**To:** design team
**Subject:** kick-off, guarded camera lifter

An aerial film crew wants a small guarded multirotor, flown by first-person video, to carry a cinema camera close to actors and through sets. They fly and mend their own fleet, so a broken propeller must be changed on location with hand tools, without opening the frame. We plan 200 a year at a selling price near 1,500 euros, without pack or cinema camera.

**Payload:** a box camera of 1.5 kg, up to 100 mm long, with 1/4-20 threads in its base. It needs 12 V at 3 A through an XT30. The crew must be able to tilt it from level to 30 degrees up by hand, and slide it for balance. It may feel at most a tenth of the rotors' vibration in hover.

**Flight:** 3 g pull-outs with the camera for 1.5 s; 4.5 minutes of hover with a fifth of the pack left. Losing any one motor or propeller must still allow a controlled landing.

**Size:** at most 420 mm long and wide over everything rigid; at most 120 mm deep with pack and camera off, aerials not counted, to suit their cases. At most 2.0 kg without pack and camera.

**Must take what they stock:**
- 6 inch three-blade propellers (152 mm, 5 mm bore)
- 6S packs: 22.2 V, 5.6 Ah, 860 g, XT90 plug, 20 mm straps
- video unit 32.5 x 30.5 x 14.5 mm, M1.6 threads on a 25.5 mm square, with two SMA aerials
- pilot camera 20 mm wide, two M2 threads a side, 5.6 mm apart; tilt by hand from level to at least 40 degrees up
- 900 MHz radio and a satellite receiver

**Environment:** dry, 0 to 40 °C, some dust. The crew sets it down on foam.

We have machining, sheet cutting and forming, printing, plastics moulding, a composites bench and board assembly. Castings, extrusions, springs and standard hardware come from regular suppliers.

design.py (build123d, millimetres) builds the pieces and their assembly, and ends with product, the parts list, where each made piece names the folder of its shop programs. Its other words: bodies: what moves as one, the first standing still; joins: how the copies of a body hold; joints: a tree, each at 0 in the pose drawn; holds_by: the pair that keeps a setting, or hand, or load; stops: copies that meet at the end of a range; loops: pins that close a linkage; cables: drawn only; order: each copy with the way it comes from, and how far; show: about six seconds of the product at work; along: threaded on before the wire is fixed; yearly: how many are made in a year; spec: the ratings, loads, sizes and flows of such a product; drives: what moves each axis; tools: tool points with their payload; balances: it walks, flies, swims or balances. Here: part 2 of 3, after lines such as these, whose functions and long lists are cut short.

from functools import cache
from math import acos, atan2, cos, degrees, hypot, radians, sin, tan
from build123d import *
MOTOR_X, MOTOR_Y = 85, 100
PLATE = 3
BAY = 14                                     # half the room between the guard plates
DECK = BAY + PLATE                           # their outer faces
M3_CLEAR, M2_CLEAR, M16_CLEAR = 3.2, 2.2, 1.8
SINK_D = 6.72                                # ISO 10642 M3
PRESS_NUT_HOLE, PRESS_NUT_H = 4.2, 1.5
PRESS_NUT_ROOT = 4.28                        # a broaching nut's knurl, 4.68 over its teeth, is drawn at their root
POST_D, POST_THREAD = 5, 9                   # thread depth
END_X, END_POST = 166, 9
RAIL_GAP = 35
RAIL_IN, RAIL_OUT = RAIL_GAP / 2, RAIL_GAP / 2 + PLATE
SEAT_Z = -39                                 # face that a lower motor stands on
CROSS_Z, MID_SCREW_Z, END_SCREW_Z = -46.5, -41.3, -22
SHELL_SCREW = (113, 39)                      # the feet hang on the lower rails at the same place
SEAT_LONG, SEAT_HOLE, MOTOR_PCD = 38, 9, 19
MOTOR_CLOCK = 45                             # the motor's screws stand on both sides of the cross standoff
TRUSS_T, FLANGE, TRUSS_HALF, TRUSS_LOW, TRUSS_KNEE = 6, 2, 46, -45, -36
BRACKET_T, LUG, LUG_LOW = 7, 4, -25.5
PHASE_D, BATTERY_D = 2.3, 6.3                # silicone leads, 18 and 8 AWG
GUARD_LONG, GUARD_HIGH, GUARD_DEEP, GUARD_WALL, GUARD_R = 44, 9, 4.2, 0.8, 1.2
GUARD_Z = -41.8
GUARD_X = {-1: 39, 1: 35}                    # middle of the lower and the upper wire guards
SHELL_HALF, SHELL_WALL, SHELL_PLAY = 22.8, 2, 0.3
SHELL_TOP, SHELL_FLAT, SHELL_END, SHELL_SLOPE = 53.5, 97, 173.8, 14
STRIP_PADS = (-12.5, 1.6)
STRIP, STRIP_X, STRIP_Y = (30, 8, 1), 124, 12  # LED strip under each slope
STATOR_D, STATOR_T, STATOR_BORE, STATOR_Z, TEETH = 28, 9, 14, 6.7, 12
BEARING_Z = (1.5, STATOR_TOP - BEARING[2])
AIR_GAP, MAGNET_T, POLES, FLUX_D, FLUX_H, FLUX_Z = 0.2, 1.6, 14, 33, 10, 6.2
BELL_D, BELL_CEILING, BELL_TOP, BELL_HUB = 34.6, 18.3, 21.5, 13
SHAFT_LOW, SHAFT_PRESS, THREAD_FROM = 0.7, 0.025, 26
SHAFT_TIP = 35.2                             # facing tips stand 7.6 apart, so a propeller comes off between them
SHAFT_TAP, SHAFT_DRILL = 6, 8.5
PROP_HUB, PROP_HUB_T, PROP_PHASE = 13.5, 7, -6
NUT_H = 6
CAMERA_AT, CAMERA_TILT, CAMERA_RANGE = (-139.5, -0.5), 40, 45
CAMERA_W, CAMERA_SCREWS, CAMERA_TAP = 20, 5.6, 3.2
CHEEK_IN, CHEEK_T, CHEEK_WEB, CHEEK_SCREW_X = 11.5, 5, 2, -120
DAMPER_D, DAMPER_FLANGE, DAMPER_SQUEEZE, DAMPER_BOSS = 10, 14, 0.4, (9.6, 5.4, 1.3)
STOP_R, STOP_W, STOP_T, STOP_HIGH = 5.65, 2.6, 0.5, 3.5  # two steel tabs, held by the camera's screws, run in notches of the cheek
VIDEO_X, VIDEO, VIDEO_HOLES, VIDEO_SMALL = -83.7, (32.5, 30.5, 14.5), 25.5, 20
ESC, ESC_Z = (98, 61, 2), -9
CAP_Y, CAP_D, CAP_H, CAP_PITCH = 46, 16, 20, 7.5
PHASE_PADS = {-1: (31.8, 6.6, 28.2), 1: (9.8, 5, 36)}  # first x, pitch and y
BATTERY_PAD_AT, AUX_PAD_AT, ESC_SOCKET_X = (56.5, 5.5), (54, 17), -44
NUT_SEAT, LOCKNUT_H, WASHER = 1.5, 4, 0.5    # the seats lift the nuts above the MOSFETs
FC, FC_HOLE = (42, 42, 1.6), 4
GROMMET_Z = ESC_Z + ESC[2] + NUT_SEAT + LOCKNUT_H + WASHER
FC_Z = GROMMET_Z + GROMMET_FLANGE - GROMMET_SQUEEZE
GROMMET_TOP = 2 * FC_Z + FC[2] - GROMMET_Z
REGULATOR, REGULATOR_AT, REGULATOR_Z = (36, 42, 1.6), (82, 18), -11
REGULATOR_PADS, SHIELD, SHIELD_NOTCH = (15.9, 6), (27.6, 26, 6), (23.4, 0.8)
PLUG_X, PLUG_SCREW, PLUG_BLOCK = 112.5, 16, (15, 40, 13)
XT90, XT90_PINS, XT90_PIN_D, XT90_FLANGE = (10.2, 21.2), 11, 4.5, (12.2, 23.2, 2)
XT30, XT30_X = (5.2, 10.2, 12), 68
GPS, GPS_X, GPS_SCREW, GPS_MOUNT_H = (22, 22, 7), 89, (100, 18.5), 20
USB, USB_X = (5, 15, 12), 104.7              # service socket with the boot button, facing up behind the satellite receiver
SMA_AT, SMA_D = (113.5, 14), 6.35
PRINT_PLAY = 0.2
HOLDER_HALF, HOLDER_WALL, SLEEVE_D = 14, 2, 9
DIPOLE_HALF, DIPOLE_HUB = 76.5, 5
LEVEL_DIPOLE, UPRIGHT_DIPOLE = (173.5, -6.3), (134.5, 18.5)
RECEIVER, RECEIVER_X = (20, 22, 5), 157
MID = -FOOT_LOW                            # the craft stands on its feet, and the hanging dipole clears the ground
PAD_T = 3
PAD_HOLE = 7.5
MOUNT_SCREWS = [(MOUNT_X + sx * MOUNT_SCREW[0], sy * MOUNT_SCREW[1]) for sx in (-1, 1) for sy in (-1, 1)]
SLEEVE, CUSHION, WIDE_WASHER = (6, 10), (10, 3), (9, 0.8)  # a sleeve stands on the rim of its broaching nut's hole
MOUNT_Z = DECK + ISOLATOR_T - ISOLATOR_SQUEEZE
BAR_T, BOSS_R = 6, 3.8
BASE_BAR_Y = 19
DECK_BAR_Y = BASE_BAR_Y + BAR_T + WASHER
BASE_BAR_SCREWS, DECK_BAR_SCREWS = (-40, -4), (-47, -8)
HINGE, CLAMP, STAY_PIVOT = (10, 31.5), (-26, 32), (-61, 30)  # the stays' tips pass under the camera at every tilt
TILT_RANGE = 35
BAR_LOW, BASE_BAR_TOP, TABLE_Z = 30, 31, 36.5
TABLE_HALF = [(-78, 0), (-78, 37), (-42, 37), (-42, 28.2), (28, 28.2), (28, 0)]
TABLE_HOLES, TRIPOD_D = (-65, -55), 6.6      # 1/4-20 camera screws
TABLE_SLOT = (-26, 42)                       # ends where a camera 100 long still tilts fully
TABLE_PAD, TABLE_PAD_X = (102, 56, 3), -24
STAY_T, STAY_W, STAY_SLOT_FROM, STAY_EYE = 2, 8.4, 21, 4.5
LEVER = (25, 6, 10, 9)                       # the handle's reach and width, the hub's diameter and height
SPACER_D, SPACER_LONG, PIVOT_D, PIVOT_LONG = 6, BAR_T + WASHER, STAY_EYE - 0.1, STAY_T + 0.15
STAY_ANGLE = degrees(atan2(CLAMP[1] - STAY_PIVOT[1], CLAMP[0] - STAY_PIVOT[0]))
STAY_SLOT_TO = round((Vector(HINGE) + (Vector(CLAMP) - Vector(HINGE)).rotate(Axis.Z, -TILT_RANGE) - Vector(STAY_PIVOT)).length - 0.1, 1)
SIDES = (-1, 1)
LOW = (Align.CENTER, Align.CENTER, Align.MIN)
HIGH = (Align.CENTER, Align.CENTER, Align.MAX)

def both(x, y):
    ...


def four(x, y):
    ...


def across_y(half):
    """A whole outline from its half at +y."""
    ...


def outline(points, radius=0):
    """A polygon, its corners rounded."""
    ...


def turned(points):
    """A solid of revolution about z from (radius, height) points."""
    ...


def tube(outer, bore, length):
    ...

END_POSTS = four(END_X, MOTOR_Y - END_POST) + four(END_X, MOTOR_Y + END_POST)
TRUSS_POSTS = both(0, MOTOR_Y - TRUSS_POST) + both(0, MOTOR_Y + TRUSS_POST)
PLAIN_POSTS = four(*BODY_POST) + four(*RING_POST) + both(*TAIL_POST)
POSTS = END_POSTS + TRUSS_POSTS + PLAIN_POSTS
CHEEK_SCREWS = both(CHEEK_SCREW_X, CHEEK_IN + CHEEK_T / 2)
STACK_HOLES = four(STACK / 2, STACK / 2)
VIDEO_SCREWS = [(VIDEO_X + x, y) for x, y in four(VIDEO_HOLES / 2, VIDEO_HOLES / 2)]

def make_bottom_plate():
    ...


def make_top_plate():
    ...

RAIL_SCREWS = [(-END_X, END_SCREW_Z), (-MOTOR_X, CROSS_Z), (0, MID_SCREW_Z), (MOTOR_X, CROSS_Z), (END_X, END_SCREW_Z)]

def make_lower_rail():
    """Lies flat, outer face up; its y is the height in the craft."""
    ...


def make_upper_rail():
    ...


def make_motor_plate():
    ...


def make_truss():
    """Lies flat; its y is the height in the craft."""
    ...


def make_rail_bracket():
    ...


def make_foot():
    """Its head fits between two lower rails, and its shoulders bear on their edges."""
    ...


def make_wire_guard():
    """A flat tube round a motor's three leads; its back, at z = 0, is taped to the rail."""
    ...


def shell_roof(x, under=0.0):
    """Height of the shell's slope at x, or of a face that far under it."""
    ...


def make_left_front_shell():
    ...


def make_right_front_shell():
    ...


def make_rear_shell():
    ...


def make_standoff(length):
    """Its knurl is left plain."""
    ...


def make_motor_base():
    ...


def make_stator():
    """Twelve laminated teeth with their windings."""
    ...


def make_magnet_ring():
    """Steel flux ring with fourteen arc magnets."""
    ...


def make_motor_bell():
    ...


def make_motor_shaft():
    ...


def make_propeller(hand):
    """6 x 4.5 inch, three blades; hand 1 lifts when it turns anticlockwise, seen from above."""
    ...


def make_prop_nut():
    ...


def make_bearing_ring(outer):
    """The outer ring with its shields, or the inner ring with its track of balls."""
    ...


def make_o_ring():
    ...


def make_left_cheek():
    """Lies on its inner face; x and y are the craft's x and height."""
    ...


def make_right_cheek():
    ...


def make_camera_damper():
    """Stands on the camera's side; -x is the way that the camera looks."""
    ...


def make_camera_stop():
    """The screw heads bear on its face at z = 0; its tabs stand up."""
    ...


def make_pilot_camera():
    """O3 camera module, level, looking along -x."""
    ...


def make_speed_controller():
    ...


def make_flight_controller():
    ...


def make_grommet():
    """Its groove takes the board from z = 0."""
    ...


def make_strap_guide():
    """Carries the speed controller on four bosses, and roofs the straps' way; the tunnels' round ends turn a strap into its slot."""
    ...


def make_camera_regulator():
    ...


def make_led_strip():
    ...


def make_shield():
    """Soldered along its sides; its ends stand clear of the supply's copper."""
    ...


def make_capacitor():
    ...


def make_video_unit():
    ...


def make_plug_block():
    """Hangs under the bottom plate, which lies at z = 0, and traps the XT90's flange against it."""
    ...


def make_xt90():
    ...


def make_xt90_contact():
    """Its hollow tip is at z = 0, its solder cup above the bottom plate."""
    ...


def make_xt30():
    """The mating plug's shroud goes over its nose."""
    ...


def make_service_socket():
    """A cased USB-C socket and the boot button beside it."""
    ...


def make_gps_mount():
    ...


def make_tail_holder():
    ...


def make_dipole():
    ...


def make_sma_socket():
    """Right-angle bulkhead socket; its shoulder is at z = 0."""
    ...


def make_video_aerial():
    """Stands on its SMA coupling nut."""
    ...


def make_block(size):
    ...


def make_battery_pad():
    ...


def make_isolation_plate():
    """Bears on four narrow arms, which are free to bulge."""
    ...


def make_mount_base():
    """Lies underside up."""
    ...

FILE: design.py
def make_base_side():
    """Lies flat; x and y are the craft's x and height."""
    low = MOUNT_Z + PLATE
    with BuildPart() as part:
        with BuildSketch():
            add(outline([(STAY_PIVOT[0] - BOSS_R, low), (HINGE[0] + BOSS_R, low), (HINGE[0] + BOSS_R, HINGE[1]), (HINGE[0], BASE_BAR_TOP), (STAY_PIVOT[0], BASE_BAR_TOP), (STAY_PIVOT[0] - BOSS_R, STAY_PIVOT[1])]))
            with Locations(HINGE, STAY_PIVOT):
                Circle(BOSS_R)
        extrude(amount=BAR_T)
        with Locations(HINGE, STAY_PIVOT, *[Pos(x, low, BAR_T / 2) * Rot(90, 0, 0) for x in BASE_BAR_SCREWS]):
            Hole(1.5)
    return part.part


def make_deck_side():
    """Its nose rests on the stay's spacer when the deck is level."""
    x, rest = STAY_PIVOT[0], STAY_PIVOT[1] + SPACER_D / 2
    with BuildPart() as part:
        with BuildSketch():
            add(outline([(x - 6, TABLE_Z), (x - 4, rest), (x + 4, rest), (x + 10, BAR_LOW), (HINGE[0], BAR_LOW), (HINGE[0] + 9, TABLE_Z - 3), (HINGE[0] + 9, TABLE_Z)]))
            with Locations(HINGE, CLAMP):
                Circle(BOSS_R)
        extrude(amount=BAR_T)
        with Locations(HINGE):
            Hole(M3_CLEAR / 2)
        with Locations(CLAMP, *[Pos(x, TABLE_Z, BAR_T / 2) * Rot(90, 0, 0) for x in DECK_BAR_SCREWS]):
            Hole(1.5)
    return part.part


def make_stay():
    with BuildPart() as part:
        with BuildSketch():
            with Locations((STAY_SLOT_TO / 2, 0)):
                SlotCenterToCenter(STAY_SLOT_TO, STAY_W)
            with Locations(((STAY_SLOT_FROM + STAY_SLOT_TO) / 2, 0)):
                SlotCenterToCenter(STAY_SLOT_TO - STAY_SLOT_FROM, M3_CLEAR, mode=Mode.SUBTRACT)
        extrude(amount=STAY_T)
        Hole(STAY_EYE / 2)
    return part.part


SPACER_PROFILE = [(SPACER_D / 2, 0), (SPACER_D / 2, SPACER_LONG), (PIVOT_D / 2, SPACER_LONG), (PIVOT_D / 2, SPACER_LONG + PIVOT_LONG - 0.15), (PIVOT_D / 2 - 0.15, SPACER_LONG + PIVOT_LONG)]


def make_stay_spacer():
    """The stay turns on its sleeve, which the screw seats on."""
    return turned([(M3_CLEAR / 2, 0), *SPACER_PROFILE, (M3_CLEAR / 2, SPACER_LONG + PIVOT_LONG)])


def table_openings():
    with BuildSketch() as sketch:
        with Locations(*[(x, 0) for x in TABLE_HOLES]):
            Circle(TRIPOD_D / 2)
        with Locations((TABLE_SLOT[0], 0)):
            SlotOverall(TABLE_SLOT[1], TRIPOD_D)
    return sketch.sketch


def make_camera_deck():
    with BuildPart() as part:
        with BuildSketch():
            add(outline(across_y(TABLE_HALF[1:-1]), 2))
            add(table_openings(), mode=Mode.SUBTRACT)
        extrude(amount=PLATE)
        with Locations(*[(x, s * DECK_BAR_Y) for x in DECK_BAR_SCREWS for s in SIDES]):
            Hole(M3_CLEAR / 2)
    return part.part


def make_deck_pad():
    with BuildPart() as part:
        with BuildSketch():
            with Locations((TABLE_PAD_X, 0)):
                RectangleRounded(*TABLE_PAD[:2], 3)
            with Locations(*[(x, s * (DECK_BAR_Y + 1)) for x in DECK_BAR_SCREWS for s in SIDES]):
                Circle(PAD_HOLE / 2 + 1, mode=Mode.SUBTRACT)
            add(table_openings(), mode=Mode.SUBTRACT)
        extrude(amount=TABLE_PAD[2])
    return part.part


# ---------------------------------------------------------------- Standard fasteners, bearing face at z = 0
def screw(d, length, head, key, socket):
    """head: its (radius, height) points from the shank to the top."""
    with BuildPart() as part:
        add(turned([(0, -length), (0.4 * d, -length), (d / 2, 0.1 * d - length), *head, (0, head[-1][1])]))
        with BuildSketch(Plane.XY.offset(head[-1][1])):
            RegularPolygon(key / 2, 6, major_radius=False)
        extrude(amount=-socket, mode=Mode.SUBTRACT)
    return part.part


def button_screw(d, length):
    r, k = {2.5: (2.35, 1.4), 3: (2.85, 1.65)}[d]
    return screw(d, length, [(d / 2, 0), (r, 0), (r, 0.15 * k), (0.85 * r, 0.55 * k), (0.48 * r, k)], d - 1, 1)


def sunk_screw(length):
    return screw(3, length, [(1.5, 1.5 - SINK_D / 2), (SINK_D / 2, 0)], 2, 1.1)


def cap_screw(d, length):
    r = {1.6: 1.5, 2: 1.9}[d]
    return screw(d, length, [(d / 2, 0), (r, 0), (r, 0.9 * d), (r - 0.1 * d, d)], 1.5, d / 2)


def make_clamp_lever():
    """Pulled outward, its handle turns free of the screw."""
    reach, wide, hub, high = LEVER
    with BuildPart() as part:
        Cylinder(1.5, 8, align=HIGH)
        Cylinder(hub / 2, high, align=LOW)
        with BuildSketch(Plane.XY.offset(high / 2)):
            with Locations(((reach - wide / 2) / 2, 0)):
                SlotCenterToCenter(reach - wide / 2, wide)
        extrude(amount=high / 2)
    return part.part


def hex_nut(d, flats, height, collar=0.0):
    with BuildPart() as part:
        with BuildSketch():
            RegularPolygon(flats / 2, 6, major_radius=False)
        extrude(amount=height)
        if collar:
            Cylinder(0.46 * flats, height + collar, align=LOW)
        Hole(d / 2)
    return part.part


def make_press_nut():
    """A broaching nut for laminate."""
    shank = PRESS_NUT_ROOT / 2
    return turned([(1.5, -PRESS_NUT_H), (shank - 0.2, -PRESS_NUT_H), (shank, 0.2 - PRESS_NUT_H), (shank, 0), (2.78, 0), (2.78, PRESS_NUT_H), (1.5, PRESS_NUT_H)])


# ---------------------------------------------------------------- Places
def at(x, y, z):
    return Pos(x, y, MID + z)


def outward(s):
    """Turns z toward s times y, and y upward."""
    return Rot(0, 0, 90 + 90 * s) * Rot(90, 0, 0)


FLIP, ON_EDGE, ACROSS = Rot(180, 0, 0), Rot(90, 0, 0), Location(Plane.YZ)
UNITS = [(sy, sz) for sz in SIDES for sy in SIDES]           # rail units: side, level
UNIT_AT = [at(0, sy * MOTOR_Y, 0) * Rot(90 + 90 * sz, 0, 0) for sy, sz in UNITS]
ROTORS = [(sx, sy, sz) for sy, sz in UNITS for sx in SIDES]
MOTOR_AT = [unit * Pos(sx * MOTOR_X, 0, SEAT_Z) for unit in UNIT_AT for sx in SIDES]
RAIL_AT = [unit * outward(s) * Pos(0, 0, RAIL_IN) for unit in UNIT_AT for s in SIDES]
# The two rotors of a corner turn against each other, and so do neighbours on one level: a pair's torques cancel, and its lower
# propeller takes back the upper one's swirl. The X8 mixer gives each motor its own demand, and yaws by one hand against the other.
HAND = [sx * sy * sz for sx, sy, sz in ROTORS]               # each lower propeller is the mirrored twin of the one above it
PROP_AT = [at(sx * MOTOR_X, sy * MOTOR_Y, -sz * (SEAT_Z + BELL_TOP + PROP_HUB_T / 2)) * Rot(0, 0, PROP_PHASE + 90 + 90 * sx * sy) for sx, sy, sz in ROTORS]
GUARD_AT = [at(sx * GUARD_X[sz], sy * (MOTOR_Y - (RAIL_OUT if sz < 0 else RAIL_IN)), -sz * GUARD_Z) * outward(sy * sz) for sx, sy, sz in ROTORS]
STRIP_AT = [at(sx * STRIP_X, sy * (MOTOR_Y - STRIP_Y), shell_roof(STRIP_X, SHELL_WALL)) * Rot(0, 0, 90 - 90 * sx) * Rot(0, SHELL_SLOPE, 0) * FLIP for sx, sy in four(1, 1)]
SHELL_FIX = [at(x, sy * MOTOR_Y, SHELL_SCREW[1]) * outward(s) for sy in SIDES for s in SIDES for x in (-SHELL_SCREW[0], SHELL_SCREW[0])]
FOOT_AT = [at(0, sy * MOTOR_Y, 0) * Rot(0, 0, 90 - 90 * sx) for sx, sy in four(1, 1)]
FOOT_FIX = [at(sx * SHELL_SCREW[0], sy * MOTOR_Y, -SHELL_SCREW[1]) * outward(s) for sx, sy in four(1, 1) for s in SIDES]
CAMERA = at(CAMERA_AT[0], 0, CAMERA_AT[1]) * Rot(0, CAMERA_TILT, 0)
DAMPER_AT = [CAMERA * Rot(-s * 90, 0, 0) * Pos(0, 0, CAMERA_W / 2) for s in SIDES]
STOP_Z = CHEEK_IN - CAMERA_W / 2 + CHEEK_WEB + DAMPER_BOSS[2] + STOP_T
DECK_BAR_OUT = DECK_BAR_Y + BAR_T / 2


def beside(point, s, y):
    """On side s of the mount, y from the middle, z pointing outward."""
    return at(point[0], s * y, point[1]) * outward(s)


if __name__ == "__main__":
    lower_rail, upper_rail, motor_plate, truss, bracket, guard = make_lower_rail(), make_upper_rail(), make_motor_plate(), make_truss(), make_rail_bracket(), make_wire_guard()
    post, cross_post, press_nut, rear_shell = make_standoff(2 * BAY), make_standoff(RAIL_GAP), make_press_nut(), make_rear_shell()
    base, stator, magnets, bell, shaft, o_ring, prop_nut = make_motor_base(), make_stator(), make_magnet_ring(), make_motor_bell(), make_motor_shaft(), make_o_ring(), make_prop_nut()
    outer_ring, inner_ring, shaft_washer = make_bearing_ring(True), make_bearing_ring(False), tube(6, 2.7, WASHER)
    ccw, cw = make_propeller(1), make_propeller(-1)
    m3 = {length: button_screw(3, length) for length in (6, 8, 10, 14, 16, 18, 30)}
    sunk, long_sunk, shaft_screw = sunk_screw(8), sunk_screw(18), button_screw(2.5, 5)
    camera_screw, video_screw, regulator_screw = cap_screw(2, 8), cap_screw(1.6, 6), cap_screw(2, 10)
    damper, strip, capacitor, dipole, sma, sma_nut, aerial = make_camera_damper(), make_led_strip(), make_capacitor(), make_dipole(), make_sma_socket(), hex_nut(SMA_D, 8, 2), make_video_aerial()
    washer, insert, locknut, m2_nut = tube(7, M3_CLEAR, WASHER), turned([(1.5, 0), (2, 0), (2, -4), (1.5, -4)]), hex_nut(3, 5.5, 2.4, LOCKNUT_H - 2.4), hex_nut(2, 4, 1.6, 0.6)
    sleeve, soft_washer, wide_washer = tube(SLEEVE[0], M3_CLEAR, SLEEVE[1]), tube(CUSHION[0], SLEEVE[0], CUSHION[1]), tube(WIDE_WASHER[0], M3_CLEAR, WIDE_WASHER[1])
    camera_stop, nut_seat, grommet, regulator_spacer = make_camera_stop(), tube(6, M3_CLEAR, NUT_SEAT), make_grommet(), tube(4, M2_CLEAR, REGULATOR_Z + BAY)
    base_side, deck_side, stay, stay_spacer, contact = make_base_side(), make_deck_side(), make_stay(), make_stay_spacer(), make_xt90_contact()
    clamp_lever, foot = make_clamp_lever(), make_foot()
    assembly = Compound(children=[
        at(0, 0, -DECK) * make_bottom_plate(),  # Bottom plate-1
        at(0, 0, BAY) * make_top_plate(),  # Top plate-1
        *[at(x, y, -BAY) * post for x, y in POSTS],  # Standoff
        *[at(x, y, s * (DECK + FLANGE)) * Rot(90 - 90 * s, 0, 0) * m3[10] for s in SIDES for x, y in END_POSTS + TRUSS_POSTS],  # Unit screw
        *[at(x, y, s * DECK) * Rot(90 - 90 * s, 0, 0) * m3[8] for s in SIDES for x, y in PLAIN_POSTS + CHEEK_SCREWS],  # Plate screw
        *[place * lower_rail for place in RAIL_AT[:4]],  # Lower rail
        *[place * upper_rail for place in RAIL_AT[4:]],  # Upper rail
        *[place * Pos(x, z, PLATE) * sunk for place in RAIL_AT for x, z in RAIL_SCREWS],  # Rail screw
        *[unit * ACROSS * Pos(0, 0, -TRUSS_T / 2) * truss for unit in UNIT_AT],  # Truss
        *[unit * ACROSS * Pos(0, 0, s * END_X - BRACKET_T / 2) * bracket for unit in UNIT_AT for s in SIDES],  # Rail bracket
        *[place * Pos(0, RAIL_IN, CROSS_Z - SEAT_Z) * ON_EDGE * cross_post for place in MOTOR_AT],  # Cross standoff
        *[place * guard for place in GUARD_AT],  # Wire guard
        *[place * Pos(0, 0, -PLATE) * motor_plate for place in MOTOR_AT],  # Motor plate
        *[place * Rot(0, 0, MOTOR_CLOCK + 90 * k) * Pos(MOTOR_PCD / 2, 0, -PLATE) * FLIP * m3[6] for place in MOTOR_AT for k in range(4)],  # Motor screw
        *[place * Rot(0, 0, MOTOR_CLOCK) * base for place in MOTOR_AT],  # Motor base
        *[place * Pos(0, 0, STATOR_Z) * stator for place in MOTOR_AT],  # Stator
        *[place * Pos(0, 0, z) * outer_ring for place in MOTOR_AT for z in BEARING_Z],  # Bearing outer ring
        *[place * Pos(0, 0, z) * inner_ring for place in MOTOR_AT for z in BEARING_Z],  # Bearing inner ring
        *[place * bell for place in MOTOR_AT],  # Motor bell
        *[place * Pos(0, 0, FLUX_Z) * magnets for place in MOTOR_AT],  # Magnet ring
        *[place * shaft for place in MOTOR_AT],  # Motor shaft
        *[place * Pos(0, 0, (SHAFT_LOW + BEARING_Z[0]) / 2) * o_ring for place in MOTOR_AT],  # Preload ring
        *[place * Pos(0, 0, SHAFT_LOW - WASHER) * shaft_washer for place in MOTOR_AT],  # Shaft washer
        *[place * Pos(0, 0, SHAFT_LOW - WASHER) * FLIP * shaft_screw for place in MOTOR_AT],  # Shaft screw
        *[place * ccw for place, hand in zip(PROP_AT, HAND) if hand > 0],  # Propeller CCW
        *[place * cw for place, hand in zip(PROP_AT, HAND) if hand < 0],  # Propeller CW
        *[place * Pos(0, 0, BELL_TOP + PROP_HUB_T) * prop_nut for place in MOTOR_AT],  # Propeller nut
        at(0, -MOTOR_Y, 0) * make_left_front_shell(),  # Left front shell-1
        at(0, MOTOR_Y, 0) * make_right_front_shell(),  # Right front shell-1
        *[at(0, s * MOTOR_Y, 0) * rear_shell for s in SIDES],  # Rear shell
        *[place * strip for place in STRIP_AT],  # LED strip
        *[place * Pos(0, 0, RAIL_IN) * FLIP * press_nut for place in SHELL_FIX],  # Press nut
        *[at(x, y, -BAY) * press_nut for x, y in both(PLUG_X, PLUG_SCREW)],  # Press nut
        *[at(x, y, BAY) * FLIP * press_nut for x, y in MOUNT_SCREWS],  # Press nut
        *[place * Pos(0, 0, SHELL_HALF) * m3[8] for place in SHELL_FIX],  # Shell screw
        at(0, -CHEEK_IN, 0) * ON_EDGE * make_left_cheek(),  # Left cheek-1
        at(0, CHEEK_IN, 0) * ON_EDGE * make_right_cheek(),  # Right cheek-1
        CAMERA * make_pilot_camera(),  # Pilot camera-1
        *[place * damper for place in DAMPER_AT],  # Camera damper
        *[place * Pos(0, 0, STOP_Z) * FLIP * camera_stop for place in DAMPER_AT],  # Camera stop
        *[place * Pos(x, y, STOP_Z) * camera_screw for place in DAMPER_AT for x, y in both(0, CAMERA_SCREWS / 2)],  # Camera screw
        at(VIDEO_X, 0, -BAY) * make_video_unit(),  # Video unit-1
        *[at(x, y, -DECK) * FLIP * video_screw for x, y in VIDEO_SCREWS],  # Video screw
        *[at(x, y, -DECK) * FLIP * m3[30] for x, y in STACK_HOLES],  # Stack screw
        at(0, 0, -BAY) * make_strap_guide(),  # Strap guide-1
        at(0, 0, ESC_Z) * make_speed_controller(),  # Speed controller-1
        *[at(x, y, ESC_Z + ESC[2]) * capacitor for x, y in both(0, CAP_Y)],  # Capacitor
        *[at(x, y, ESC_Z + ESC[2]) * nut_seat for x, y in STACK_HOLES],  # Nut seat
        *[at(x, y, ESC_Z + ESC[2] + NUT_SEAT) * locknut for x, y in STACK_HOLES],  # Controller nut
        *[at(x, y, FC_Z) * grommet for x, y in STACK_HOLES],  # Stack damper
        at(0, 0, FC_Z) * make_flight_controller(),  # Flight controller-1
        *[at(x, y, z) * washer for z in (GROMMET_Z - WASHER, GROMMET_TOP) for x, y in STACK_HOLES],  # Stack washer
        *[at(x, y, GROMMET_TOP + WASHER) * locknut for x, y in STACK_HOLES],  # Stack nut
        *[at(x, y, -DECK) * FLIP * regulator_screw for x, y in both(*REGULATOR_AT)],  # Regulator screw
        *[at(x, y, -BAY) * regulator_spacer for x, y in both(*REGULATOR_AT)],  # Regulator spacer
        at(REGULATOR_AT[0], 0, REGULATOR_Z) * make_camera_regulator(),  # Camera regulator-1
        at(REGULATOR_AT[0], 0, REGULATOR_Z + REGULATOR[2]) * make_shield(),  # Shield can-1
        *[at(x, y, REGULATOR_Z + REGULATOR[2]) * m2_nut for x, y in both(*REGULATOR_AT)],  # Regulator nut
        at(PLUG_X, 0, -DECK) * make_plug_block(),  # Plug block-1
        at(PLUG_X, 0, -DECK) * make_xt90(),  # Battery plug-1
        *[at(x, y, 0.5 - DECK - PLUG_BLOCK[2]) * contact for x, y in both(PLUG_X, XT90_PINS / 2)],  # Plug contact
        *[at(x, y, -DECK - PLUG_BLOCK[2]) * FLIP * long_sunk for x, y in both(PLUG_X, PLUG_SCREW)],  # Plug screw
        at(0, 0, -DECK - PAD_T) * make_battery_pad(),  # Battery pad-1
        at(0, 0, 0) * make_tail_holder(),  # Tail holder-1
        at(RECEIVER_X, 0, HOLDER_WALL - BAY) * make_block(RECEIVER),  # Radio receiver-1
        at(LEVEL_DIPOLE[0], 0, LEVEL_DIPOLE[1]) * ON_EDGE * dipole,  # Dipole-1
        at(*UPRIGHT_DIPOLE, 0) * dipole,  # Dipole-2
        *[at(x, y, BAY) * sma for x, y in both(*SMA_AT)],  # Aerial socket
        *[at(x, y, DECK) * sma_nut for x, y in both(*SMA_AT)],  # Socket nut
        *[at(x, y, BAY + 7) * aerial for x, y in both(*SMA_AT)],  # Video aerial
        at(0, 0, DECK) * make_gps_mount(),  # GPS mount-1
        *[at(x, y, DECK) * FLIP * insert for x, y in both(*GPS_SCREW)],  # Insert
        *[at(x, y, BAY) * FLIP * m3[8] for x, y in both(*GPS_SCREW)],  # GPS screw
        at(GPS_X, 0, DECK + GPS_MOUNT_H - GPS[2]) * make_block(GPS),  # Satellite receiver-1
        at(XT30_X, 0, DECK + GPS_MOUNT_H - XT30[2]) * make_xt30(),  # Camera outlet-1
        at(USB_X, 0, DECK + GPS_MOUNT_H - USB[2]) * make_service_socket(),  # Service socket-1
        at(0, 0, DECK) * make_isolation_plate(),  # Isolation plate-1
        at(0, 0, MOUNT_Z + PLATE) * FLIP * make_mount_base(),  # Mount base-1
        *[at(x, y, MOUNT_Z + PLATE) * soft_washer for x, y in MOUNT_SCREWS],  # Soft washer
        *[at(x, y, DECK) * sleeve for x, y in MOUNT_SCREWS],  # Mount sleeve
        *[at(x, y, DECK + SLEEVE[1]) * wide_washer for x, y in MOUNT_SCREWS],  # Mount washer
        *[at(x, y, DECK + SLEEVE[1] + WIDE_WASHER[1]) * m3[16] for x, y in MOUNT_SCREWS],  # Mount screw
        *[at(0, s * BASE_BAR_Y + BAR_T / 2, 0) * ON_EDGE * base_side for s in SIDES],  # Base side
        *[at(x, s * BASE_BAR_Y, MOUNT_Z) * FLIP * sunk for s in SIDES for x in BASE_BAR_SCREWS],  # Base screw
        *[at(0, s * DECK_BAR_Y + BAR_T / 2, 0) * ON_EDGE * deck_side for s in SIDES],  # Deck side
        *[beside(HINGE, s, BASE_BAR_Y + BAR_T / 2) * washer for s in SIDES],  # Hinge washer
        *[beside(HINGE, s, DECK_BAR_OUT) * m3[18] for s in SIDES],  # Hinge screw
        *[beside(HINGE, s, BASE_BAR_Y - BAR_T / 2) * FLIP * locknut for s in SIDES],  # Hinge nut
        *[beside(STAY_PIVOT, s, BASE_BAR_Y + BAR_T / 2) * stay_spacer for s in SIDES],  # Stay spacer
        *[at(STAY_PIVOT[0], s * (DECK_BAR_OUT + STAY_T / 2) + STAY_T / 2, STAY_PIVOT[1]) * ON_EDGE * Rot(0, 0, STAY_ANGLE) * stay for s in SIDES],  # Stay
        *[beside(STAY_PIVOT, s, DECK_BAR_OUT + PIVOT_LONG) * m3[14] for s in SIDES],  # Stay screw
        *[beside(CLAMP, s, DECK_BAR_OUT + STAY_T) * washer for s in SIDES],  # Clamp washer
        *[beside(CLAMP, s, DECK_BAR_OUT + STAY_T + WASHER) * Rot(0, 0, 90 + 90 * s) * clamp_lever for s in SIDES],  # Clamp lever
        at(0, 0, TABLE_Z) * make_camera_deck(),  # Camera deck-1
        *[at(x, s * DECK_BAR_Y, TABLE_Z + PLATE) * m3[8] for s in SIDES for x in DECK_BAR_SCREWS],  # Deck screw
        at(0, 0, TABLE_Z + PLATE) * make_deck_pad(),  # Deck pad-1
        *[place * foot for place in FOOT_AT],  # Foot
        *[place * Pos(0, 0, RAIL_IN - PRINT_PLAY / 2) * insert for place in FOOT_FIX],  # Insert
        *[place * Pos(0, 0, RAIL_OUT) * m3[8] for place in FOOT_FIX],  # Foot screw
    ])


def names(piece, *numbers):
    return [f"{piece}-{n}" for n in numbers]


def span(piece, first, count):
    return names(piece, *range(first, first + count))


def point(x, y, z):
    return [round(x, 2), round(y, 2), round(MID + z, 2)]


def made(folder, material, finish):
    return {"folder": folder, "material": material, "finish": finish}


def thread(male, d, pitch, start, end):
    return {"male": male, "d": d, "pitch": pitch, "from": list(start), "to": list(end)}


def screwed(name):
    return {"bought": name, "finish": "zinc steel"}


def standoff(length):
    return {"bought": f"knurled aluminium standoff M3 x {length:g}", "material": "aluminium 6061-T6", "finish": "#3a3a3c anodised",
            "threads": [thread(False, 3, 0.5, (0, 0, 0), (0, 0, POST_THREAD)), thread(False, 3, 0.5, (0, 0, length), (0, 0, length - POST_THREAD))]}


def cable(d, points, finish="black rubber", bodies=()):
    """A lead through points of the frame; bodies names what its first points ride on."""
    through = []
    for k, p in enumerate(points):
        way = p[3] if len(p) > 3 else Vector(points[min(k + 1, len(points) - 1)][:3]) - Vector(points[max(k - 1, 0)][:3])
        through.append([bodies[k] if k < len(bodies) else "frame", point(*p[:3]), [round(v, 3) for v in Vector(way).normalized()]])
    return {"d": d, "finish": finish, "through": through}


def twin(d, points):
    """Two leads side by side."""
    return [cable(d, [(p[0], p[1] + s * 0.55 * d, *p[2:]) for p in points]) for s in SIDES]


def turned_to(points, sx, sy, sz=1):
    """The same way in another corner of the craft."""
    return [(sx * p[0], sy * p[1], sz * p[2], *[(sx * w[0], sy * w[1], sz * w[2]) for w in p[3:]]) for p in points]

# For the lower and the upper motor: its three leads from the winding to the wire guard, and from there to the speed controller.
# They pass under the bell's rim low down, and climb the rail well outside it: 1.2 of air at the least
MOTOR_WAYS = {-1: [[(89.4, 88.9, -35.5), (82.9, 86.2, -37.5), (76.4, 82.4, -34.5), (72.9, 77.6, -34.7), (69.8, 75.2, -38), (65.8, 76.3, -42.8)],
                   [(86.3, 90.7, -35.5), (79.9, 87.2, -37.7), (74, 83.2, -34.9), (71, 79.3, -34.9), (68.4, 77.1, -37.1), (64.9, 77, -40.7)],
                   [(80.7, 88.4, -35.5), (74.3, 86.5, -35.3), (70.7, 83, -34.2), (68.7, 80.1, -34.4), (66.8, 78.3, -35.8), (63.9, 77.5, -38.6)]],
              1: [[(74, 95.8, 35.5), (68.1, 88.2, 35.8), (63.2, 85, 37.8)],
                  [(73.6, 99.3, 35.5), (67.8, 91.5, 35.9), (62.7, 85.9, 40.2)],
                  [(73, 102.7, 35.5), (66.4, 95.3, 35.9), (63, 87.1, 42.2)]]}
BAY_WAYS = {-1: [[(7.1, 72.5, -40.9), (6.3, 59.5, -29.4), (8.3, 47.1, -14.3), (16.9, 43, -2.9), (26.1, 35.6, 1)],
                 [(8.3, 72.4, -38.4), (8.8, 59.9, -29.1), (10.4, 44.8, -14.7), (20.1, 41.1, -4.1), (31.5, 35, 0.8)],
                 [(7.9, 72.1, -35.2), (10.8, 60.5, -27.8), (14.1, 41.3, -18.9), (24.4, 39.8, -4.8), (36.9, 34.6, 0.1)]],
            1: [[(7.5, 84.1, 37.2), (4.4, 82.7, 31.1), (4.5, 78.6, 26), (6, 70.4, 23.3), (8, 52, 21.6), (9.3, 41.2, 14.6)],
                [(6.1, 85.2, 38.8), (3.4, 85.2, 30.9), (4.9, 80.8, 24.6), (8.6, 70.9, 22.5), (10.6, 52, 21.6), (13.1, 36.5, 15.1)],
                [(5.7, 86.9, 40.8), (4.3, 89.8, 31.5), (6.1, 85.6, 24.5), (10.8, 71.7, 21.2), (13.2, 52, 21.6), (16.3, 36.4, 15.7)]]}


def phase_lead(sx, sy, sz, k):
    """From a winding through the wire guard on the inner rail and the plate's window, and down into its pad."""
    side = MOTOR_Y - (RAIL_OUT if sz < 0 else RAIL_IN) + sz * GUARD_DEEP / 2
    guard = [(GUARD_X[sz] - s * GUARD_LONG / 2, side, -sz * GUARD_Z + (k - 1) * (PHASE_D + 0.05), (-1, 0, 0)) for s in SIDES]
    first, pitch, y = PHASE_PADS[sz]
    pad = (first + k * pitch, y, ESC_Z + ESC[2], (0.3, -0.3, -1) if sz < 0 else (0, 0, -1))
    return cable(PHASE_D, turned_to([*MOTOR_WAYS[sz][k], *guard, *BAY_WAYS[sz][k], pad], sx, sy))


def power_leads(sy):
    """Plus at +y, minus at -y: plug to speed controller, on to the regulator, and from there to the camera outlet."""
    up, down = (0, 0, 1), (0, 0, -1)
    pads, y, arch, cup = ESC_Z + ESC[2], XT90_PINS / 2, 3 * BATTERY_D, 1.5 - BAY
    inlet, outlet, level = REGULATOR_AT[0] - REGULATOR_PADS[0], REGULATOR_AT[0] + REGULATOR_PADS[0], REGULATOR_Z + REGULATOR[2]
    slope = acos((pads - cup) / arch)
    rise = [(PLUG_X - arch * (1 - cos(a)), y, cup + arch * sin(a), (-sin(a), 0, cos(a))) for a in map(radians, (0, 45, 90))]
    fall = [(BATTERY_PAD_AT[0] + arch * (sin(slope) - sin(a)), y, cup + arch * cos(a), (-cos(a), 0, -sin(a))) for a in (0, slope / 2, slope)]
    ways = [(BATTERY_D, rise + fall),
            (2, [(*AUX_PAD_AT, pads, up), (60.5, 12.5, -0.3, (1, -0.9, -0.1)), (inlet, REGULATOR_PADS[1], level, down)]),
            (2, [(outlet, REGULATOR_PADS[1], level, up), (97, 4.2, -3.6, (-0.35, -0.45, 1)), (89, 1.2, 1.2, (-1, -0.05, 0.1)), (78, 1.2, 3, (-1, 0, 0.3)), (XT30_X, 1.6, BAY, up), (XT30_X, 2.5, DECK + GPS_MOUNT_H - XT30[2] - 3, up)])]
    return [cable(d, turned_to(way, 1, sy)) for d, way in ways]


def light_lead(sx, sy, k):
    """From its own contact of the flight controller's 8-way socket, up beside the truss and along under the shell's roof to a strip's pad."""
    x, y, contact = 0.5 + k, MOTOR_Y - STRIP_Y + (1 - 2 * k) * STRIP_PADS[1], 2 - sy * (0.5 + k)
    pad_x = STRIP_X + STRIP_PADS[0] * cos(radians(SHELL_SLOPE))
    start = [(contact, sy * -FC[1] / 2, FC_Z + FC[2] + 1.5, (0, -sy, 0))]
    if sy > 0:                          # the right side's pairs go back over the board, with half a twist
        start += [(contact, -FC[1] / 2 - 3, 8, (0, 0, 1)), (contact, -FC[1] / 2, 11, (0, 1, 0)), (1.5, 0, 11 + k), (x + 1, 26, 11, (0.1, 1, 0))]
    way = [(x + 3.8, 36.4, 15.5, (0.1, 1, 1.2)), (x + 3.8, 54, 25, (0, 1, 0.3)), (x + 3.8, 75, 31, (0.1, 1, 0.3)), (x + 8, 84, 33.5, (0.5, 1, 0.1)), (x + 14, y + 2.5, 42, (0.4, 0, 1)),
           (30, y, 50.2, (1, 0, 0)), (MOTOR_X, y, 50.2, (1, 0, 0)), (101, y, 48.2, (1, 0, -0.3)), (pad_x, y, shell_roof(pad_x, SHELL_WALL + STRIP[2] + 0.4), (1, 0, -0.15))]
    return cable(0.9, turned_to(start + way, sx, sy))


def signal_leads():
    aft, up, top, under = (1, 0, 0), (0, 0, 1), FC_Z + FC[2] + 1.5, FC_Z - 1.5
    front, rear = VIDEO_X - VIDEO[0] / 2, VIDEO_X + VIDEO[0] / 2
    back = Vector(9.5, 0, 3).rotate(Axis.Y, CAMERA_TILT)
    coax = [(rear, 11, -2, aft), (-45, 11, 6, (1, 0, 0.2)), (0, 11, 8.5, aft), (22, 11, 8.5, aft), (60, 14.5, 8.5, aft), (SMA_AT[0] - 3, SMA_AT[1], 8.5, aft)]
    spine = [(FC[0] / 2, 4.5, top, aft), (42, 8.5, 9.5, (1, 0.15, 0.2)), (XT30_X, 10.5, 11.6, aft)]
    return [
        cable(1, [(ESC_SOCKET_X, 0, ESC_Z + ESC[2] + 4.2, up), (ESC_SOCKET_X + 3.5, 0, 0.7, aft), (-FC[0] / 2, 0, under, aft)]),
        *twin(1.4, [(rear, 0, -3, aft), (-45, 0, 3.5, (1, 0, 0.15)), (-FC[0] / 2, 0, top, aft)]),
        cable(2, [(CAMERA_AT[0] + back.X, 0, CAMERA_AT[1] + back.Z, Vector(1, 0, 0).rotate(Axis.Y, CAMERA_TILT)), (-116, 6, -9, aft), (front, 0, -6, aft)], bodies=["pilot camera"]),
        *[cable(1.1, turned_to(coax, 1, sy)) for sy in SIDES],
        *twin(1.2, turned_to(spine, 1, -1) + [(82, -4.5, 11.2, (1, 0.6, 0)), (GPS_X, 0, DECK - 1, up), (GPS_X, 0, DECK + GPS_MOUNT_H - GPS[2], up)]),
        *twin(1.2, spine + [(100, 8.5, 11, (1, -0.15, -0.1)), (125, 0, 0, (1, -0.1, -0.7)), (RECEIVER_X - RECEIVER[0] / 2, 0, -9.5, aft)]),
        cable(2, [(FC[0] / 2, 0, under, aft), (45, 2, 7, (1, 0.15, 0.35)), (XT30_X, 5.5, 11.3, aft), (GPS_X, 4, 11.2, (1, -0.25, -0.05)), (97, 1, 10, (1, -0.3, 0)), (USB_X, 0, DECK, up), (USB_X, 0, DECK + GPS_MOUNT_H - USB[2], up)]),
        cable(1.1, [(RECEIVER_X + RECEIVER[0] / 2, 0, -9), (LEVEL_DIPOLE[0] - 2.3, 0, LEVEL_DIPOLE[1] - 1)]),
        cable(1.1, [(RECEIVER_X - RECEIVER[0] / 2, 6, -9.5, (-1, 0, 0)), (137, 5, -3.5, (-0.7, 0.3, 1)), (UPRIGHT_DIPOLE[0], 11, 0, (0, 1, 0)), (UPRIGHT_DIPOLE[0], UPRIGHT_DIPOLE[1] - DIPOLE_HUB / 2, 0, (0, 1, 0))]),
    ]


CARBON, ALLOY, NYLON = "phenolic laminate", "aluminium 7075-T6", "PA12"
MOTOR = "frameless brushless motor 2809, 12 teeth, 14 magnets, 1600 KV, 22.2 V 47 A"
WEAVE, BLACK, DYED = "#48484a plastic", "#222224 anodised", "#303032 plastic"
ROTOR_NAMES = [f"{'front' if sx < 0 else 'rear'} {'left' if sy < 0 else 'right'} {'lower' if sz < 0 else 'upper'} rotor" for sx, sy, sz in ROTORS]
PROPS = [f"Propeller {'CCW' if hand > 0 else 'CW'}-{HAND[:k + 1].count(hand)}" for k, hand in enumerate(HAND)]
SHELLS = ["Left front shell-1", "Rear shell-1", "Right front shell-1", "Rear shell-2"]
UP, DOWN = [0, 0, 1], [0, 0, -1]


def put(copies, way=None, travel=30):
    copies = [copies] if isinstance(copies, str) else copies
    return {"put": copies, "from": way, "travel": travel} if way else {"put": copies}


def motor_steps(k):
    """Builds motor k on its plate, with its propeller."""
    n, out = k + 1, [0, 0, -ROTORS[k][2]]
    back = [0, 0, -out[2]]
    return [{"group": f"bell {n}", "steps": [put(f"Motor bell-{n}"), put(f"Motor shaft-{n}", back, 40)]},
            {"group": f"motor {n}", "steps": [
                put(f"Motor base-{n}"), put([f"Bearing outer ring-{2 * n - 1}", f"Bearing inner ring-{2 * n - 1}"], back), put([f"Bearing outer ring-{2 * n}", f"Bearing inner ring-{2 * n}"], out),
                put([f"Stator-{n}", f"Magnet ring-{n}"], out), put(f"@bell {n}", out), put(f"Preload ring-{n}", back), put(f"Shaft washer-{n}", back), put(f"Shaft screw-{n}", back),
                put(f"Motor plate-{n}", back), put(span("Motor screw", 4 * k + 1, 4), back), put(PROPS[k], out), put(f"Propeller nut-{n}", out)]}]


def unit_rails(u):
    return span("Lower rail" if UNITS[u][1] < 0 else "Upper rail", 2 * (u % 2) + 1, 2)


def unit_steps(u):
    """Builds rail unit u from its first rail across to its second."""
    sy, sz = UNITS[u]
    far, near = [0, -sz, 0], [0, sz, 0]
    rails = unit_rails(u)
    first = [put(rails[0])]
    aside = []
    if sz > 0:
        first.append(put(span("Press nut", 4 * (u % 2) + 3, 2), far))
        aside = [{"group": f"rail {u + 1}", "steps": [put(rails[1]), put(span("Press nut", 4 * (u % 2) + 1, 2), near)]}]
    return motor_steps(2 * u) + motor_steps(2 * u + 1) + aside + [{"group": f"unit {u + 1}", "steps": first + [
        put([f"Truss-{u + 1}", *span("Rail bracket", 2 * u + 1, 2), *span("Cross standoff", 2 * u + 1, 2)], far), put(span("Rail screw", 10 * u + 1, 5), near),
        put(f"@motor {2 * u + 1}", far), put(f"@motor {2 * u + 2}", far), put(f"@rail {u + 1}" if aside else rails[1], far), put(span("Rail screw", 10 * u + 6, 5), far),
        put(span("Wire guard", 2 * u + 1, 2), [0, sy * sz, 0], 10)]}]


def from_sides(piece, travel=30):
    return [put(f"{piece}-{n}", [0, s, 0], travel) for n, s in zip((1, 2), SIDES)]


ORDER = [
    put("Bottom plate-1"), put(span("Press nut", 9, 2), UP), put(["Battery plug-1", *span("Plug contact", 1, 2)], DOWN), put("Plug block-1", DOWN), put(span("Plug screw", 1, 2), DOWN),
    put("Video unit-1", UP), put(span("Video screw", 1, 4), DOWN),
    put(span("Regulator screw", 1, 2), DOWN), put(span("Regulator spacer", 1, 2), UP), put("Camera regulator-1", UP), put("Shield can-1", UP), put(span("Regulator nut", 1, 2), UP),
    put(span("Stack screw", 1, 4), DOWN), put("Strap guide-1", UP), put("Speed controller-1", UP), put(span("Capacitor", 1, 2), UP),
    put(span("Nut seat", 1, 4), UP), put(span("Controller nut", 1, 4), UP), put(span("Stack washer", 1, 4), UP),
    {"group": "controller", "steps": [put("Flight controller-1"), put(span("Stack damper", 1, 4), UP, 8)]}, put("@controller", UP), put(span("Stack washer", 5, 4), UP), put(span("Stack nut", 1, 4), UP),
    {"group": "nose", "steps": [put("Pilot camera-1"), *from_sides("Camera damper"), put("Left cheek-1", [0, -1, 0]), put("Right cheek-1", [0, 1, 0]),
                                *from_sides("Camera stop"), put(span("Camera screw", 1, 2), [0, -1, 0]), put(span("Camera screw", 3, 2), [0, 1, 0])]},
    put("@nose", UP), put(span("Standoff", 1, 22), UP), put(span("Plate screw", 1, 12), DOWN),
    *unit_steps(0), put("@unit 1", DOWN, 50), *unit_steps(1), put("@unit 2", DOWN, 50), put(span("Unit screw", 1, 12), DOWN, 40),
    # The lower motors' leads are soldered here, with the bay open
    put("Tail holder-1", UP), put("Radio receiver-1", UP), put("Dipole-1", [0, 1, 0], 100),
    {"group": "GPS", "steps": [put("GPS mount-1"), put(span("Insert", 1, 2), DOWN), put("Satellite receiver-1", UP), put(["Camera outlet-1", "Service socket-1"], UP)]},
    {"group": "top", "steps": [put("Top plate-1"), put(span("Press nut", 11, 4), DOWN), put(span("Aerial socket", 1, 2), DOWN), put(span("Socket nut", 1, 2), UP),
                               put("@GPS", UP), put(span("GPS screw", 1, 2), DOWN)]},
    put("@top", UP, 40), put(span("Plate screw", 13, 12), UP),
    *unit_steps(2), put("@unit 3", UP, 50), *unit_steps(3), put("@unit 4", UP, 50), put(span("Unit screw", 13, 12), UP, 40),
    # The upper motors' leads are soldered here, through the top plate's windows
    *[step for n in (1, 2) for step in ({"group": f"shell {n}", "steps": [put(SHELLS[2 * n - 2]), put(SHELLS[2 * n - 1], [1, 0, 0]), put(span("LED strip", 2 * n - 1, 2), DOWN)]}, put(f"@shell {n}", UP, 50))],
    put(names("Shell screw", 1, 2, 5, 6), [0, -1, 0], 12), put(names("Shell screw", 3, 4, 7, 8), [0, 1, 0], 12),
    put("Isolation plate-1", UP), put(span("Mount sleeve", 1, 4), UP),
    {"group": "mount", "steps": [put("Mount base-1"), put(span("Base side", 1, 2), UP), put(span("Base screw", 1, 4), DOWN), *from_sides("Hinge washer"), *from_sides("Stay spacer"),
                                 *from_sides("Deck side"), *from_sides("Hinge screw"), put("Hinge nut-1", [0, 1, 0], 7), put("Hinge nut-2", [0, -1, 0], 7),
                                 *from_sides("Stay"), *from_sides("Stay screw"), *from_sides("Clamp washer"), *from_sides("Clamp lever")]},
    put("@mount", UP), put(span("Soft washer", 1, 4), UP), put(span("Mount washer", 1, 4), UP), put(span("Mount screw", 1, 4), UP),
    put("Camera deck-1", UP), put(span("Deck screw", 1, 4), UP), put("Deck pad-1", UP),
    put("Battery pad-1", DOWN), put(span("Video aerial", 1, 2), UP), put("Dipole-2", DOWN, 100),
    *[step for n in range(1, 5) for step in (
        {"group": f"foot {n}", "steps": [put(f"Foot-{n}"), put(f"Insert-{2 * n + 1}", [0, -1, 0]), put(f"Insert-{2 * n + 2}", [0, 1, 0])]}, put(f"@foot {n}", DOWN))],
    put(names("Foot screw", 1, 3, 5, 7), [0, -1, 0], 12), put(names("Foot screw", 2, 4, 6, 8), [0, 1, 0], 12),
]

product = {
    "name": "Guarded coaxial X8 FPV cinelifter, 6 inch",
    "yearly": 200,
    "pieces": {
        "Bottom plate": made("bottom_plate", CARBON, WEAVE), "Top plate": made("top_plate", CARBON, WEAVE),
        "Lower rail": made("lower_rail", CARBON, WEAVE), "Upper rail": made("upper_rail", CARBON, WEAVE), "Motor plate": made("motor_plate", CARBON, WEAVE),
        "Mount base": made("mount_base", CARBON, WEAVE), "Camera deck": made("camera_deck", CARBON, WEAVE), "Stay": made("stay", CARBON, WEAVE),
        "Truss": made("truss", ALLOY, BLACK), "Rail bracket": made("rail_bracket", ALLOY, BLACK),
        "Left cheek": made("left_cheek", ALLOY, BLACK), "Right cheek": made("right_cheek", ALLOY, BLACK),
        "Base side": made("base_side", ALLOY, BLACK), "Deck side": made("deck_side", ALLOY, BLACK), "Stay spacer": made("stay_spacer", ALLOY, BLACK),
        "Motor base": made("motor_base", ALLOY, BLACK), "Motor bell": made("motor_bell", ALLOY, BLACK),
        "Motor shaft": {**made("motor_shaft", "titanium grade 2", "titanium"),
                        "threads": [thread(True, 5, 0.8, (0, 0, SHAFT_TIP), (0, 0, THREAD_FROM)), thread(False, 2.5, 0.45, (0, 0, SHAFT_LOW), (0, 0, SHAFT_LOW + SHAFT_TAP))]},
        "Left front shell": made("left_front_shell", NYLON, DYED), "Right front shell": made("right_front_shell", NYLON, DYED),
        "Rear shell": made("rear_shell", NYLON, DYED), "Strap guide": made("strap_guide", NYLON, DYED), "Wire guard": made("wire_guard", "PC", "clear"),
        "Plug block": made("plug_block", NYLON, "black plastic"), "Tail holder": made("tail_holder", NYLON, DYED), "GPS mount": made("gps_mount", NYLON, DYED),
        "Foot": made("foot", NYLON, DYED), "Foot screw": screwed("ISO7380 M3x8"),
        "Camera damper": made("camera_damper", "silicone", "black rubber"), "Camera stop": made("camera_stop", "stainless steel 304", "blackened steel"),
        "Battery pad": made("battery_pad", "rubber EPDM", "#2a2a2b rubber"), "Deck pad": made("deck_pad", "rubber EPDM", "#2a2a2b rubber"),
        "Isolation plate": made("isolation_plate", "rubber NR", "black rubber"),
        "Speed controller": made("speed_controller", "FR4", "black plastic"), "Flight controller": made("flight_controller", "FR4", "black plastic"),
        "Camera regulator": made("camera_regulator", "FR4", "black plastic"), "LED strip": made("led_strip", "FR4", "black plastic"),
        "Standoff": standoff(2 * BAY), "Cross standoff": standoff(RAIL_GAP),
        # The stator is laminated steel with copper windings, the ring is steel with NdFeB magnets
        "Stator": {"bought": MOTOR, "material": "copper", "finish": "copper", "grams": 29},
        "Magnet ring": {"bought": MOTOR, "material": "mild steel S235", "finish": "steel", "grams": 15},
        "Bearing outer ring": {"bought": "ball bearing 694ZZ 4 x 11 x 4", "material": "bearing steel 100Cr6", "finish": "steel", "grams": 1.2},
        "Bearing inner ring": {"bought": "ball bearing 694ZZ 4 x 11 x 4", "material": "bearing steel 100Cr6", "finish": "steel", "grams": 0.5},
        "Propeller CCW": {"bought": "three-blade propeller 6 x 4.5 inch CCW", "material": "PC", "finish": "#58585b plastic", "grams": 6},
        "Propeller CW": {"bought": "three-blade propeller 6 x 4.5 inch CW", "material": "PC", "finish": "#58585b plastic", "grams": 6},
        # Right-hand on all eight: the propeller is driven by its friction on the bell, some seven times the peak torque, and the insert locks the nut
        "Propeller nut": {"bought": "flanged nylon-insert nut M5", "material": "mild steel S235", "finish": "zinc steel", "threads": [thread(False, 5, 0.8, (0, 0, 0), (0, 0, NUT_H))]},
        "Preload ring": {"bought": "ORING 4x1"}, "Shaft washer": {"bought": "ISO7089 M2.5"}, "Shaft screw": screwed("ISO7380 M2.5x5"),
        "Unit screw": screwed("ISO7380 M3x10"), "Plate screw": screwed("ISO7380 M3x8"), "Rail screw": screwed("ISO10642 M3x8"), "Motor screw": screwed("ISO7380 M3x6"),
        "Press nut": {"bought": "knurled broaching nut for laminate KF2-M3", "material": "mild steel S235", "finish": "blackened steel",
                      "threads": [thread(False, 3, 0.5, (0, 0, -PRESS_NUT_H), (0, 0, PRESS_NUT_H))]},
        "Shell screw": screwed("ISO7380 M3x8"), "Camera screw": screwed("ISO4762 M2x8"), "Video screw": screwed("ISO4762 M1.6x6"), "Plug screw": screwed("ISO10642 M3x18"),
        "Stack screw": screwed("ISO7380 M3x30"), "Stack washer": {"bought": "NYLON M3"}, "Controller nut": {"bought": "ISO10511 M3"}, "Stack nut": {"bought": "ISO10511 M3"},
        "Nut seat": {"bought": "nylon spacer 3.2 x 6 x 1.5", "material": "PA6", "finish": "black plastic"},
        "Stack damper": {"bought": "silicone damping grommet M3 for a 4 mm hole, 6 x 7.2", "material": "silicone", "finish": "black rubber"},
        "Regulator screw": screwed("ISO4762 M2x10"), "Regulator nut": {"bought": "ISO10511 M2"},
        "Regulator spacer": {"bought": "nylon spacer 2.2 x 4 x 3", "material": "PA6", "finish": "black plastic"},
        "Insert": {"bought": "INSERT M3x4"}, "GPS screw": screwed("ISO7380 M3x8"),
        "Soft washer": {"bought": "silicone washer 6 x 10 x 3, 30 Shore A", "material": "silicone", "finish": "black rubber"},
        "Mount sleeve": {"bought": "aluminium spacer 3.2 x 6 x 10", "material": "aluminium 6061-T6", "finish": BLACK},
        "Mount washer": {"bought": "wide washer ISO 7093 M3, 3.2 x 9 x 0.8", "material": "mild steel S235", "finish": "zinc steel"},
        "Hinge nut": {"bought": "ISO10511 M3"}, "Clamp washer": {"bought": "ISO7089 M3"},
        "Mount screw": screwed("ISO7380 M3x16"), "Base screw": screwed("ISO10642 M3x8"), "Hinge washer": {"bought": "NYLON M3"}, "Hinge screw": screwed("ISO7380 M3x18"),
        "Stay screw": screwed("ISO7380 M3x14"), "Clamp lever": {"bought": "adjustable clamping lever M3 x 8, 25 mm handle", "material": "PA6", "finish": "black plastic", "grams": 4,
                        "threads": [thread(True, 3, 0.5, (0, 0, -8), (0, 0, 0))]},
        "Deck screw": screwed("ISO7380 M3x8"),
        "Pilot camera": {"bought": "O3 camera module", "material": "PC", "finish": "#4a4a4c plastic", "grams": 8.3,
                         "threads": [thread(False, 2, 0.4, (0, s * CAMERA_W / 2, z), (0, s * (CAMERA_W / 2 - CAMERA_TAP), z)) for s in SIDES for z in (-CAMERA_SCREWS / 2, CAMERA_SCREWS / 2)]},
        "Video unit": {"bought": "O3 air unit video transmitter 7.4 to 26.4 V", "material": "aluminium 6061-T6", "finish": "#454547 anodised", "grams": 28,
                       "threads": [thread(False, 1.6, 0.35, (x, y, 0), (x, y, 4)) for x, y in four(VIDEO_HOLES / 2, VIDEO_HOLES / 2)]},
        "Capacitor": {"bought": "low-ESR electrolytic capacitor 820 uF 50 V, 16 x 20", "material": "aluminium 6061-T6", "finish": "black plastic", "grams": 6},
        "Shield can": {"bought": "surface-mount shield can 28 x 26 x 6", "material": "nickel silver", "finish": "steel"},
        "Battery plug": {"bought": "XT90 panel plug 90 A", "material": "PA6", "finish": "black plastic", "grams": 4},
        "Plug contact": {"bought": "XT90 panel plug 90 A", "material": "brass C360", "finish": "brass", "grams": 2},
        "Camera outlet": {"bought": "XT30 socket 15 A", "material": "PA6", "finish": "black plastic", "grams": 1},
        "Service socket": {"bought": "USB-C extension module with boot button 5 V", "material": "PC", "finish": "black plastic", "grams": 2},
        "Radio receiver": {"bought": "900 MHz diversity receiver module 5 V", "material": "PC", "finish": "black plastic", "grams": 3},
        "Satellite receiver": {"bought": "GNSS receiver module with patch aerial 5 V", "material": "PC", "finish": "black plastic", "grams": 8},
        "Dipole": {"bought": "900 MHz T dipole aerial", "material": "PA6", "finish": "black plastic", "grams": 3.5},
        "Aerial socket": {"bought": "SMA right-angle bulkhead socket", "material": "brass C360", "finish": "brass", "threads": [thread(True, SMA_D, 0.706, (0, 0, 12), (0, 0, 1))]},
        "Socket nut": {"bought": "SMA panel nut 1/4-36", "material": "brass C360", "finish": "brass", "threads": [thread(False, SMA_D, 0.706, (0, 0, 0), (0, 0, 2))]},
        "Video aerial": {"bought": "5.8 GHz LHCP aerial with SMA plug", "material": "PC", "finish": "#3a3a3c plastic", "grams": 9, "threads": [thread(False, SMA_D, 0.706, (0, 0, 0), (0, 0, 5))]},
    },
    "bodies": {
        "frame": ["Bottom plate-1"],
        **{name: [f"{piece}-{k + 1}" for piece in ("Motor bell", "Magnet ring", "Motor shaft", "Preload ring", "Shaft washer", "Shaft screw", "Propeller nut")]
           + span("Bearing inner ring", 2 * k + 1, 2) + [PROPS[k]] for k, name in enumerate(ROTOR_NAMES)},
        "pilot camera": ["Pilot camera-1", *span("Camera damper", 1, 2), *span("Camera stop", 1, 2), *span("Camera screw", 1, 4)],
        "deck": ["Camera deck-1", "Deck pad-1", *span("Deck side", 1, 2), *span("Clamp washer", 1, 2), *span("Clamp lever", 1, 2), *span("Deck screw", 1, 4)],
        "left stay": ["Stay-1"], "right stay": ["Stay-2"],
    },
    "joins": [
        *[join for n in range(1, 9) for join in (
            [f"Stator-{n}", f"Motor base-{n}", "glue"], [f"Magnet ring-{n}", f"Motor bell-{n}", "glue"], [f"Motor shaft-{n}", f"Motor bell-{n}", "press"],
            [f"Bearing outer ring-{2 * n - 1}", f"Motor base-{n}", "press"], [f"Bearing outer ring-{2 * n}", f"Motor base-{n}", "press"])],
        *[[f"Motor plate-{k + 1}", rail, "press"] for k in range(len(ROTORS)) for rail in unit_rails(k // 2)],
        # Wire guards, LED strips, receivers and pads are held by adhesive tape
        *[[f"Wire guard-{k + 1}", rail, "glue"] for k, rail in enumerate(names("Lower rail", 2, 2, 3, 3) + names("Upper rail", 1, 1, 4, 4))],
        *[[f"Press nut-{k + 1}", plate, "press"] for k, plate in enumerate(names("Upper rail", 2, 2, 1, 1, 4, 4, 3, 3) + ["Bottom plate-1"] * 2 + ["Top plate-1"] * 4)],
        *[[f"LED strip-{k + 1}", shell, "glue"] for k, shell in enumerate(SHELLS)], [*SHELLS[:2], "glue"], [*SHELLS[2:], "glue"],
        *[join for n in (1, 2) for join in ([f"Capacitor-{n}", "Speed controller-1", "solder"], [f"Insert-{n}", "GPS mount-1", "press"], [f"Dipole-{n}", "Tail holder-1", "glue"])],
        ["Shield can-1", "Camera regulator-1", "solder"], ["Radio receiver-1", "Tail holder-1", "glue"], ["Satellite receiver-1", "GPS mount-1", "glue"],
        ["Camera outlet-1", "GPS mount-1", "glue"], ["Service socket-1", "GPS mount-1", "glue"],
        ["Battery pad-1", "Bottom plate-1", "glue"], ["Deck pad-1", "Camera deck-1", "glue"],
        *[[f"Insert-{k + 3}", f"Foot-{k // 2 + 1}", "press"] for k in range(8)],
    ],
    "joints": [
        *[{"name": name, "type": "hinge", "on": "frame", "moves": name, "at": point(sx * MOTOR_X, sy * MOTOR_Y, -sz * (SEAT_Z + STATOR_Z)), "axis": [0, 0, hand]}
          for name, (sx, sy, sz), hand in zip(ROTOR_NAMES, ROTORS, HAND)],
        {"name": "pilot camera tilt", "type": "hinge", "on": "frame", "moves": "pilot camera", "at": point(CAMERA_AT[0], 0, CAMERA_AT[1]), "axis": [0, 1, 0],
         "range": [-CAMERA_TILT, CAMERA_RANGE - CAMERA_TILT], "holds_by": ["Camera damper-1", "Left cheek-1"]},
        {"name": "deck tilt", "type": "hinge", "on": "frame", "moves": "deck", "at": point(HINGE[0], 0, HINGE[1]), "axis": [0, 1, 0], "range": [0, TILT_RANGE], "holds_by": ["Clamp lever-1", "Stay-1"]},
        *[{"name": name, "type": "hinge", "on": "frame", "moves": name, "at": point(STAY_PIVOT[0], s * (DECK_BAR_OUT + STAY_T / 2), STAY_PIVOT[1]), "axis": [0, 1, 0]}
          for name, s in zip(("left stay", "right stay"), SIDES)],
    ],
    "loops": [{"between": [name, "deck"], "type": "slot", "at": point(CLAMP[0], s * (DECK_BAR_OUT + STAY_T / 2), CLAMP[1]), "axis": [0, 1, 0],
               "along": [cos(radians(STAY_ANGLE)), 0, sin(radians(STAY_ANGLE))]} for name, s in zip(("left stay", "right stay"), SIDES)],
    "stops": [{"joint": "deck tilt", "at": 0, "between": ["Deck side-1", "Stay spacer-1"]}, {"joint": "deck tilt", "at": TILT_RANGE, "between": ["Clamp lever-1", "Stay-1"]},
              *[{"joint": "pilot camera tilt", "at": end, "between": ["Camera stop-1", "Left cheek-1"]} for end in (-CAMERA_TILT, CAMERA_RANGE - CAMERA_TILT)]],
    # 0.006 N m an ampere: 20 A lasting, 47 A peak; hover with pack and a 1.5 kg camera asks 0.07 N m.
    # The speed is that without load, 1600 KV on 22.2 V; the propeller holds it to about 27,000 rpm
    "drives": [{"joint": name, "by": [f"Stator-{k + 1}", f"Magnet ring-{k + 1}"], "rated": 0.12, "peak": 0.28, "speed": 35500 * 6, "brake": False} for k, name in enumerate(ROTOR_NAMES)],
    "tools": [{"on": "Camera deck-1", "at": point(TABLE_PAD_X, 0, TABLE_Z + PLATE + TABLE_PAD[2]), "payload_kg": 1.5}],
    "balances": True,
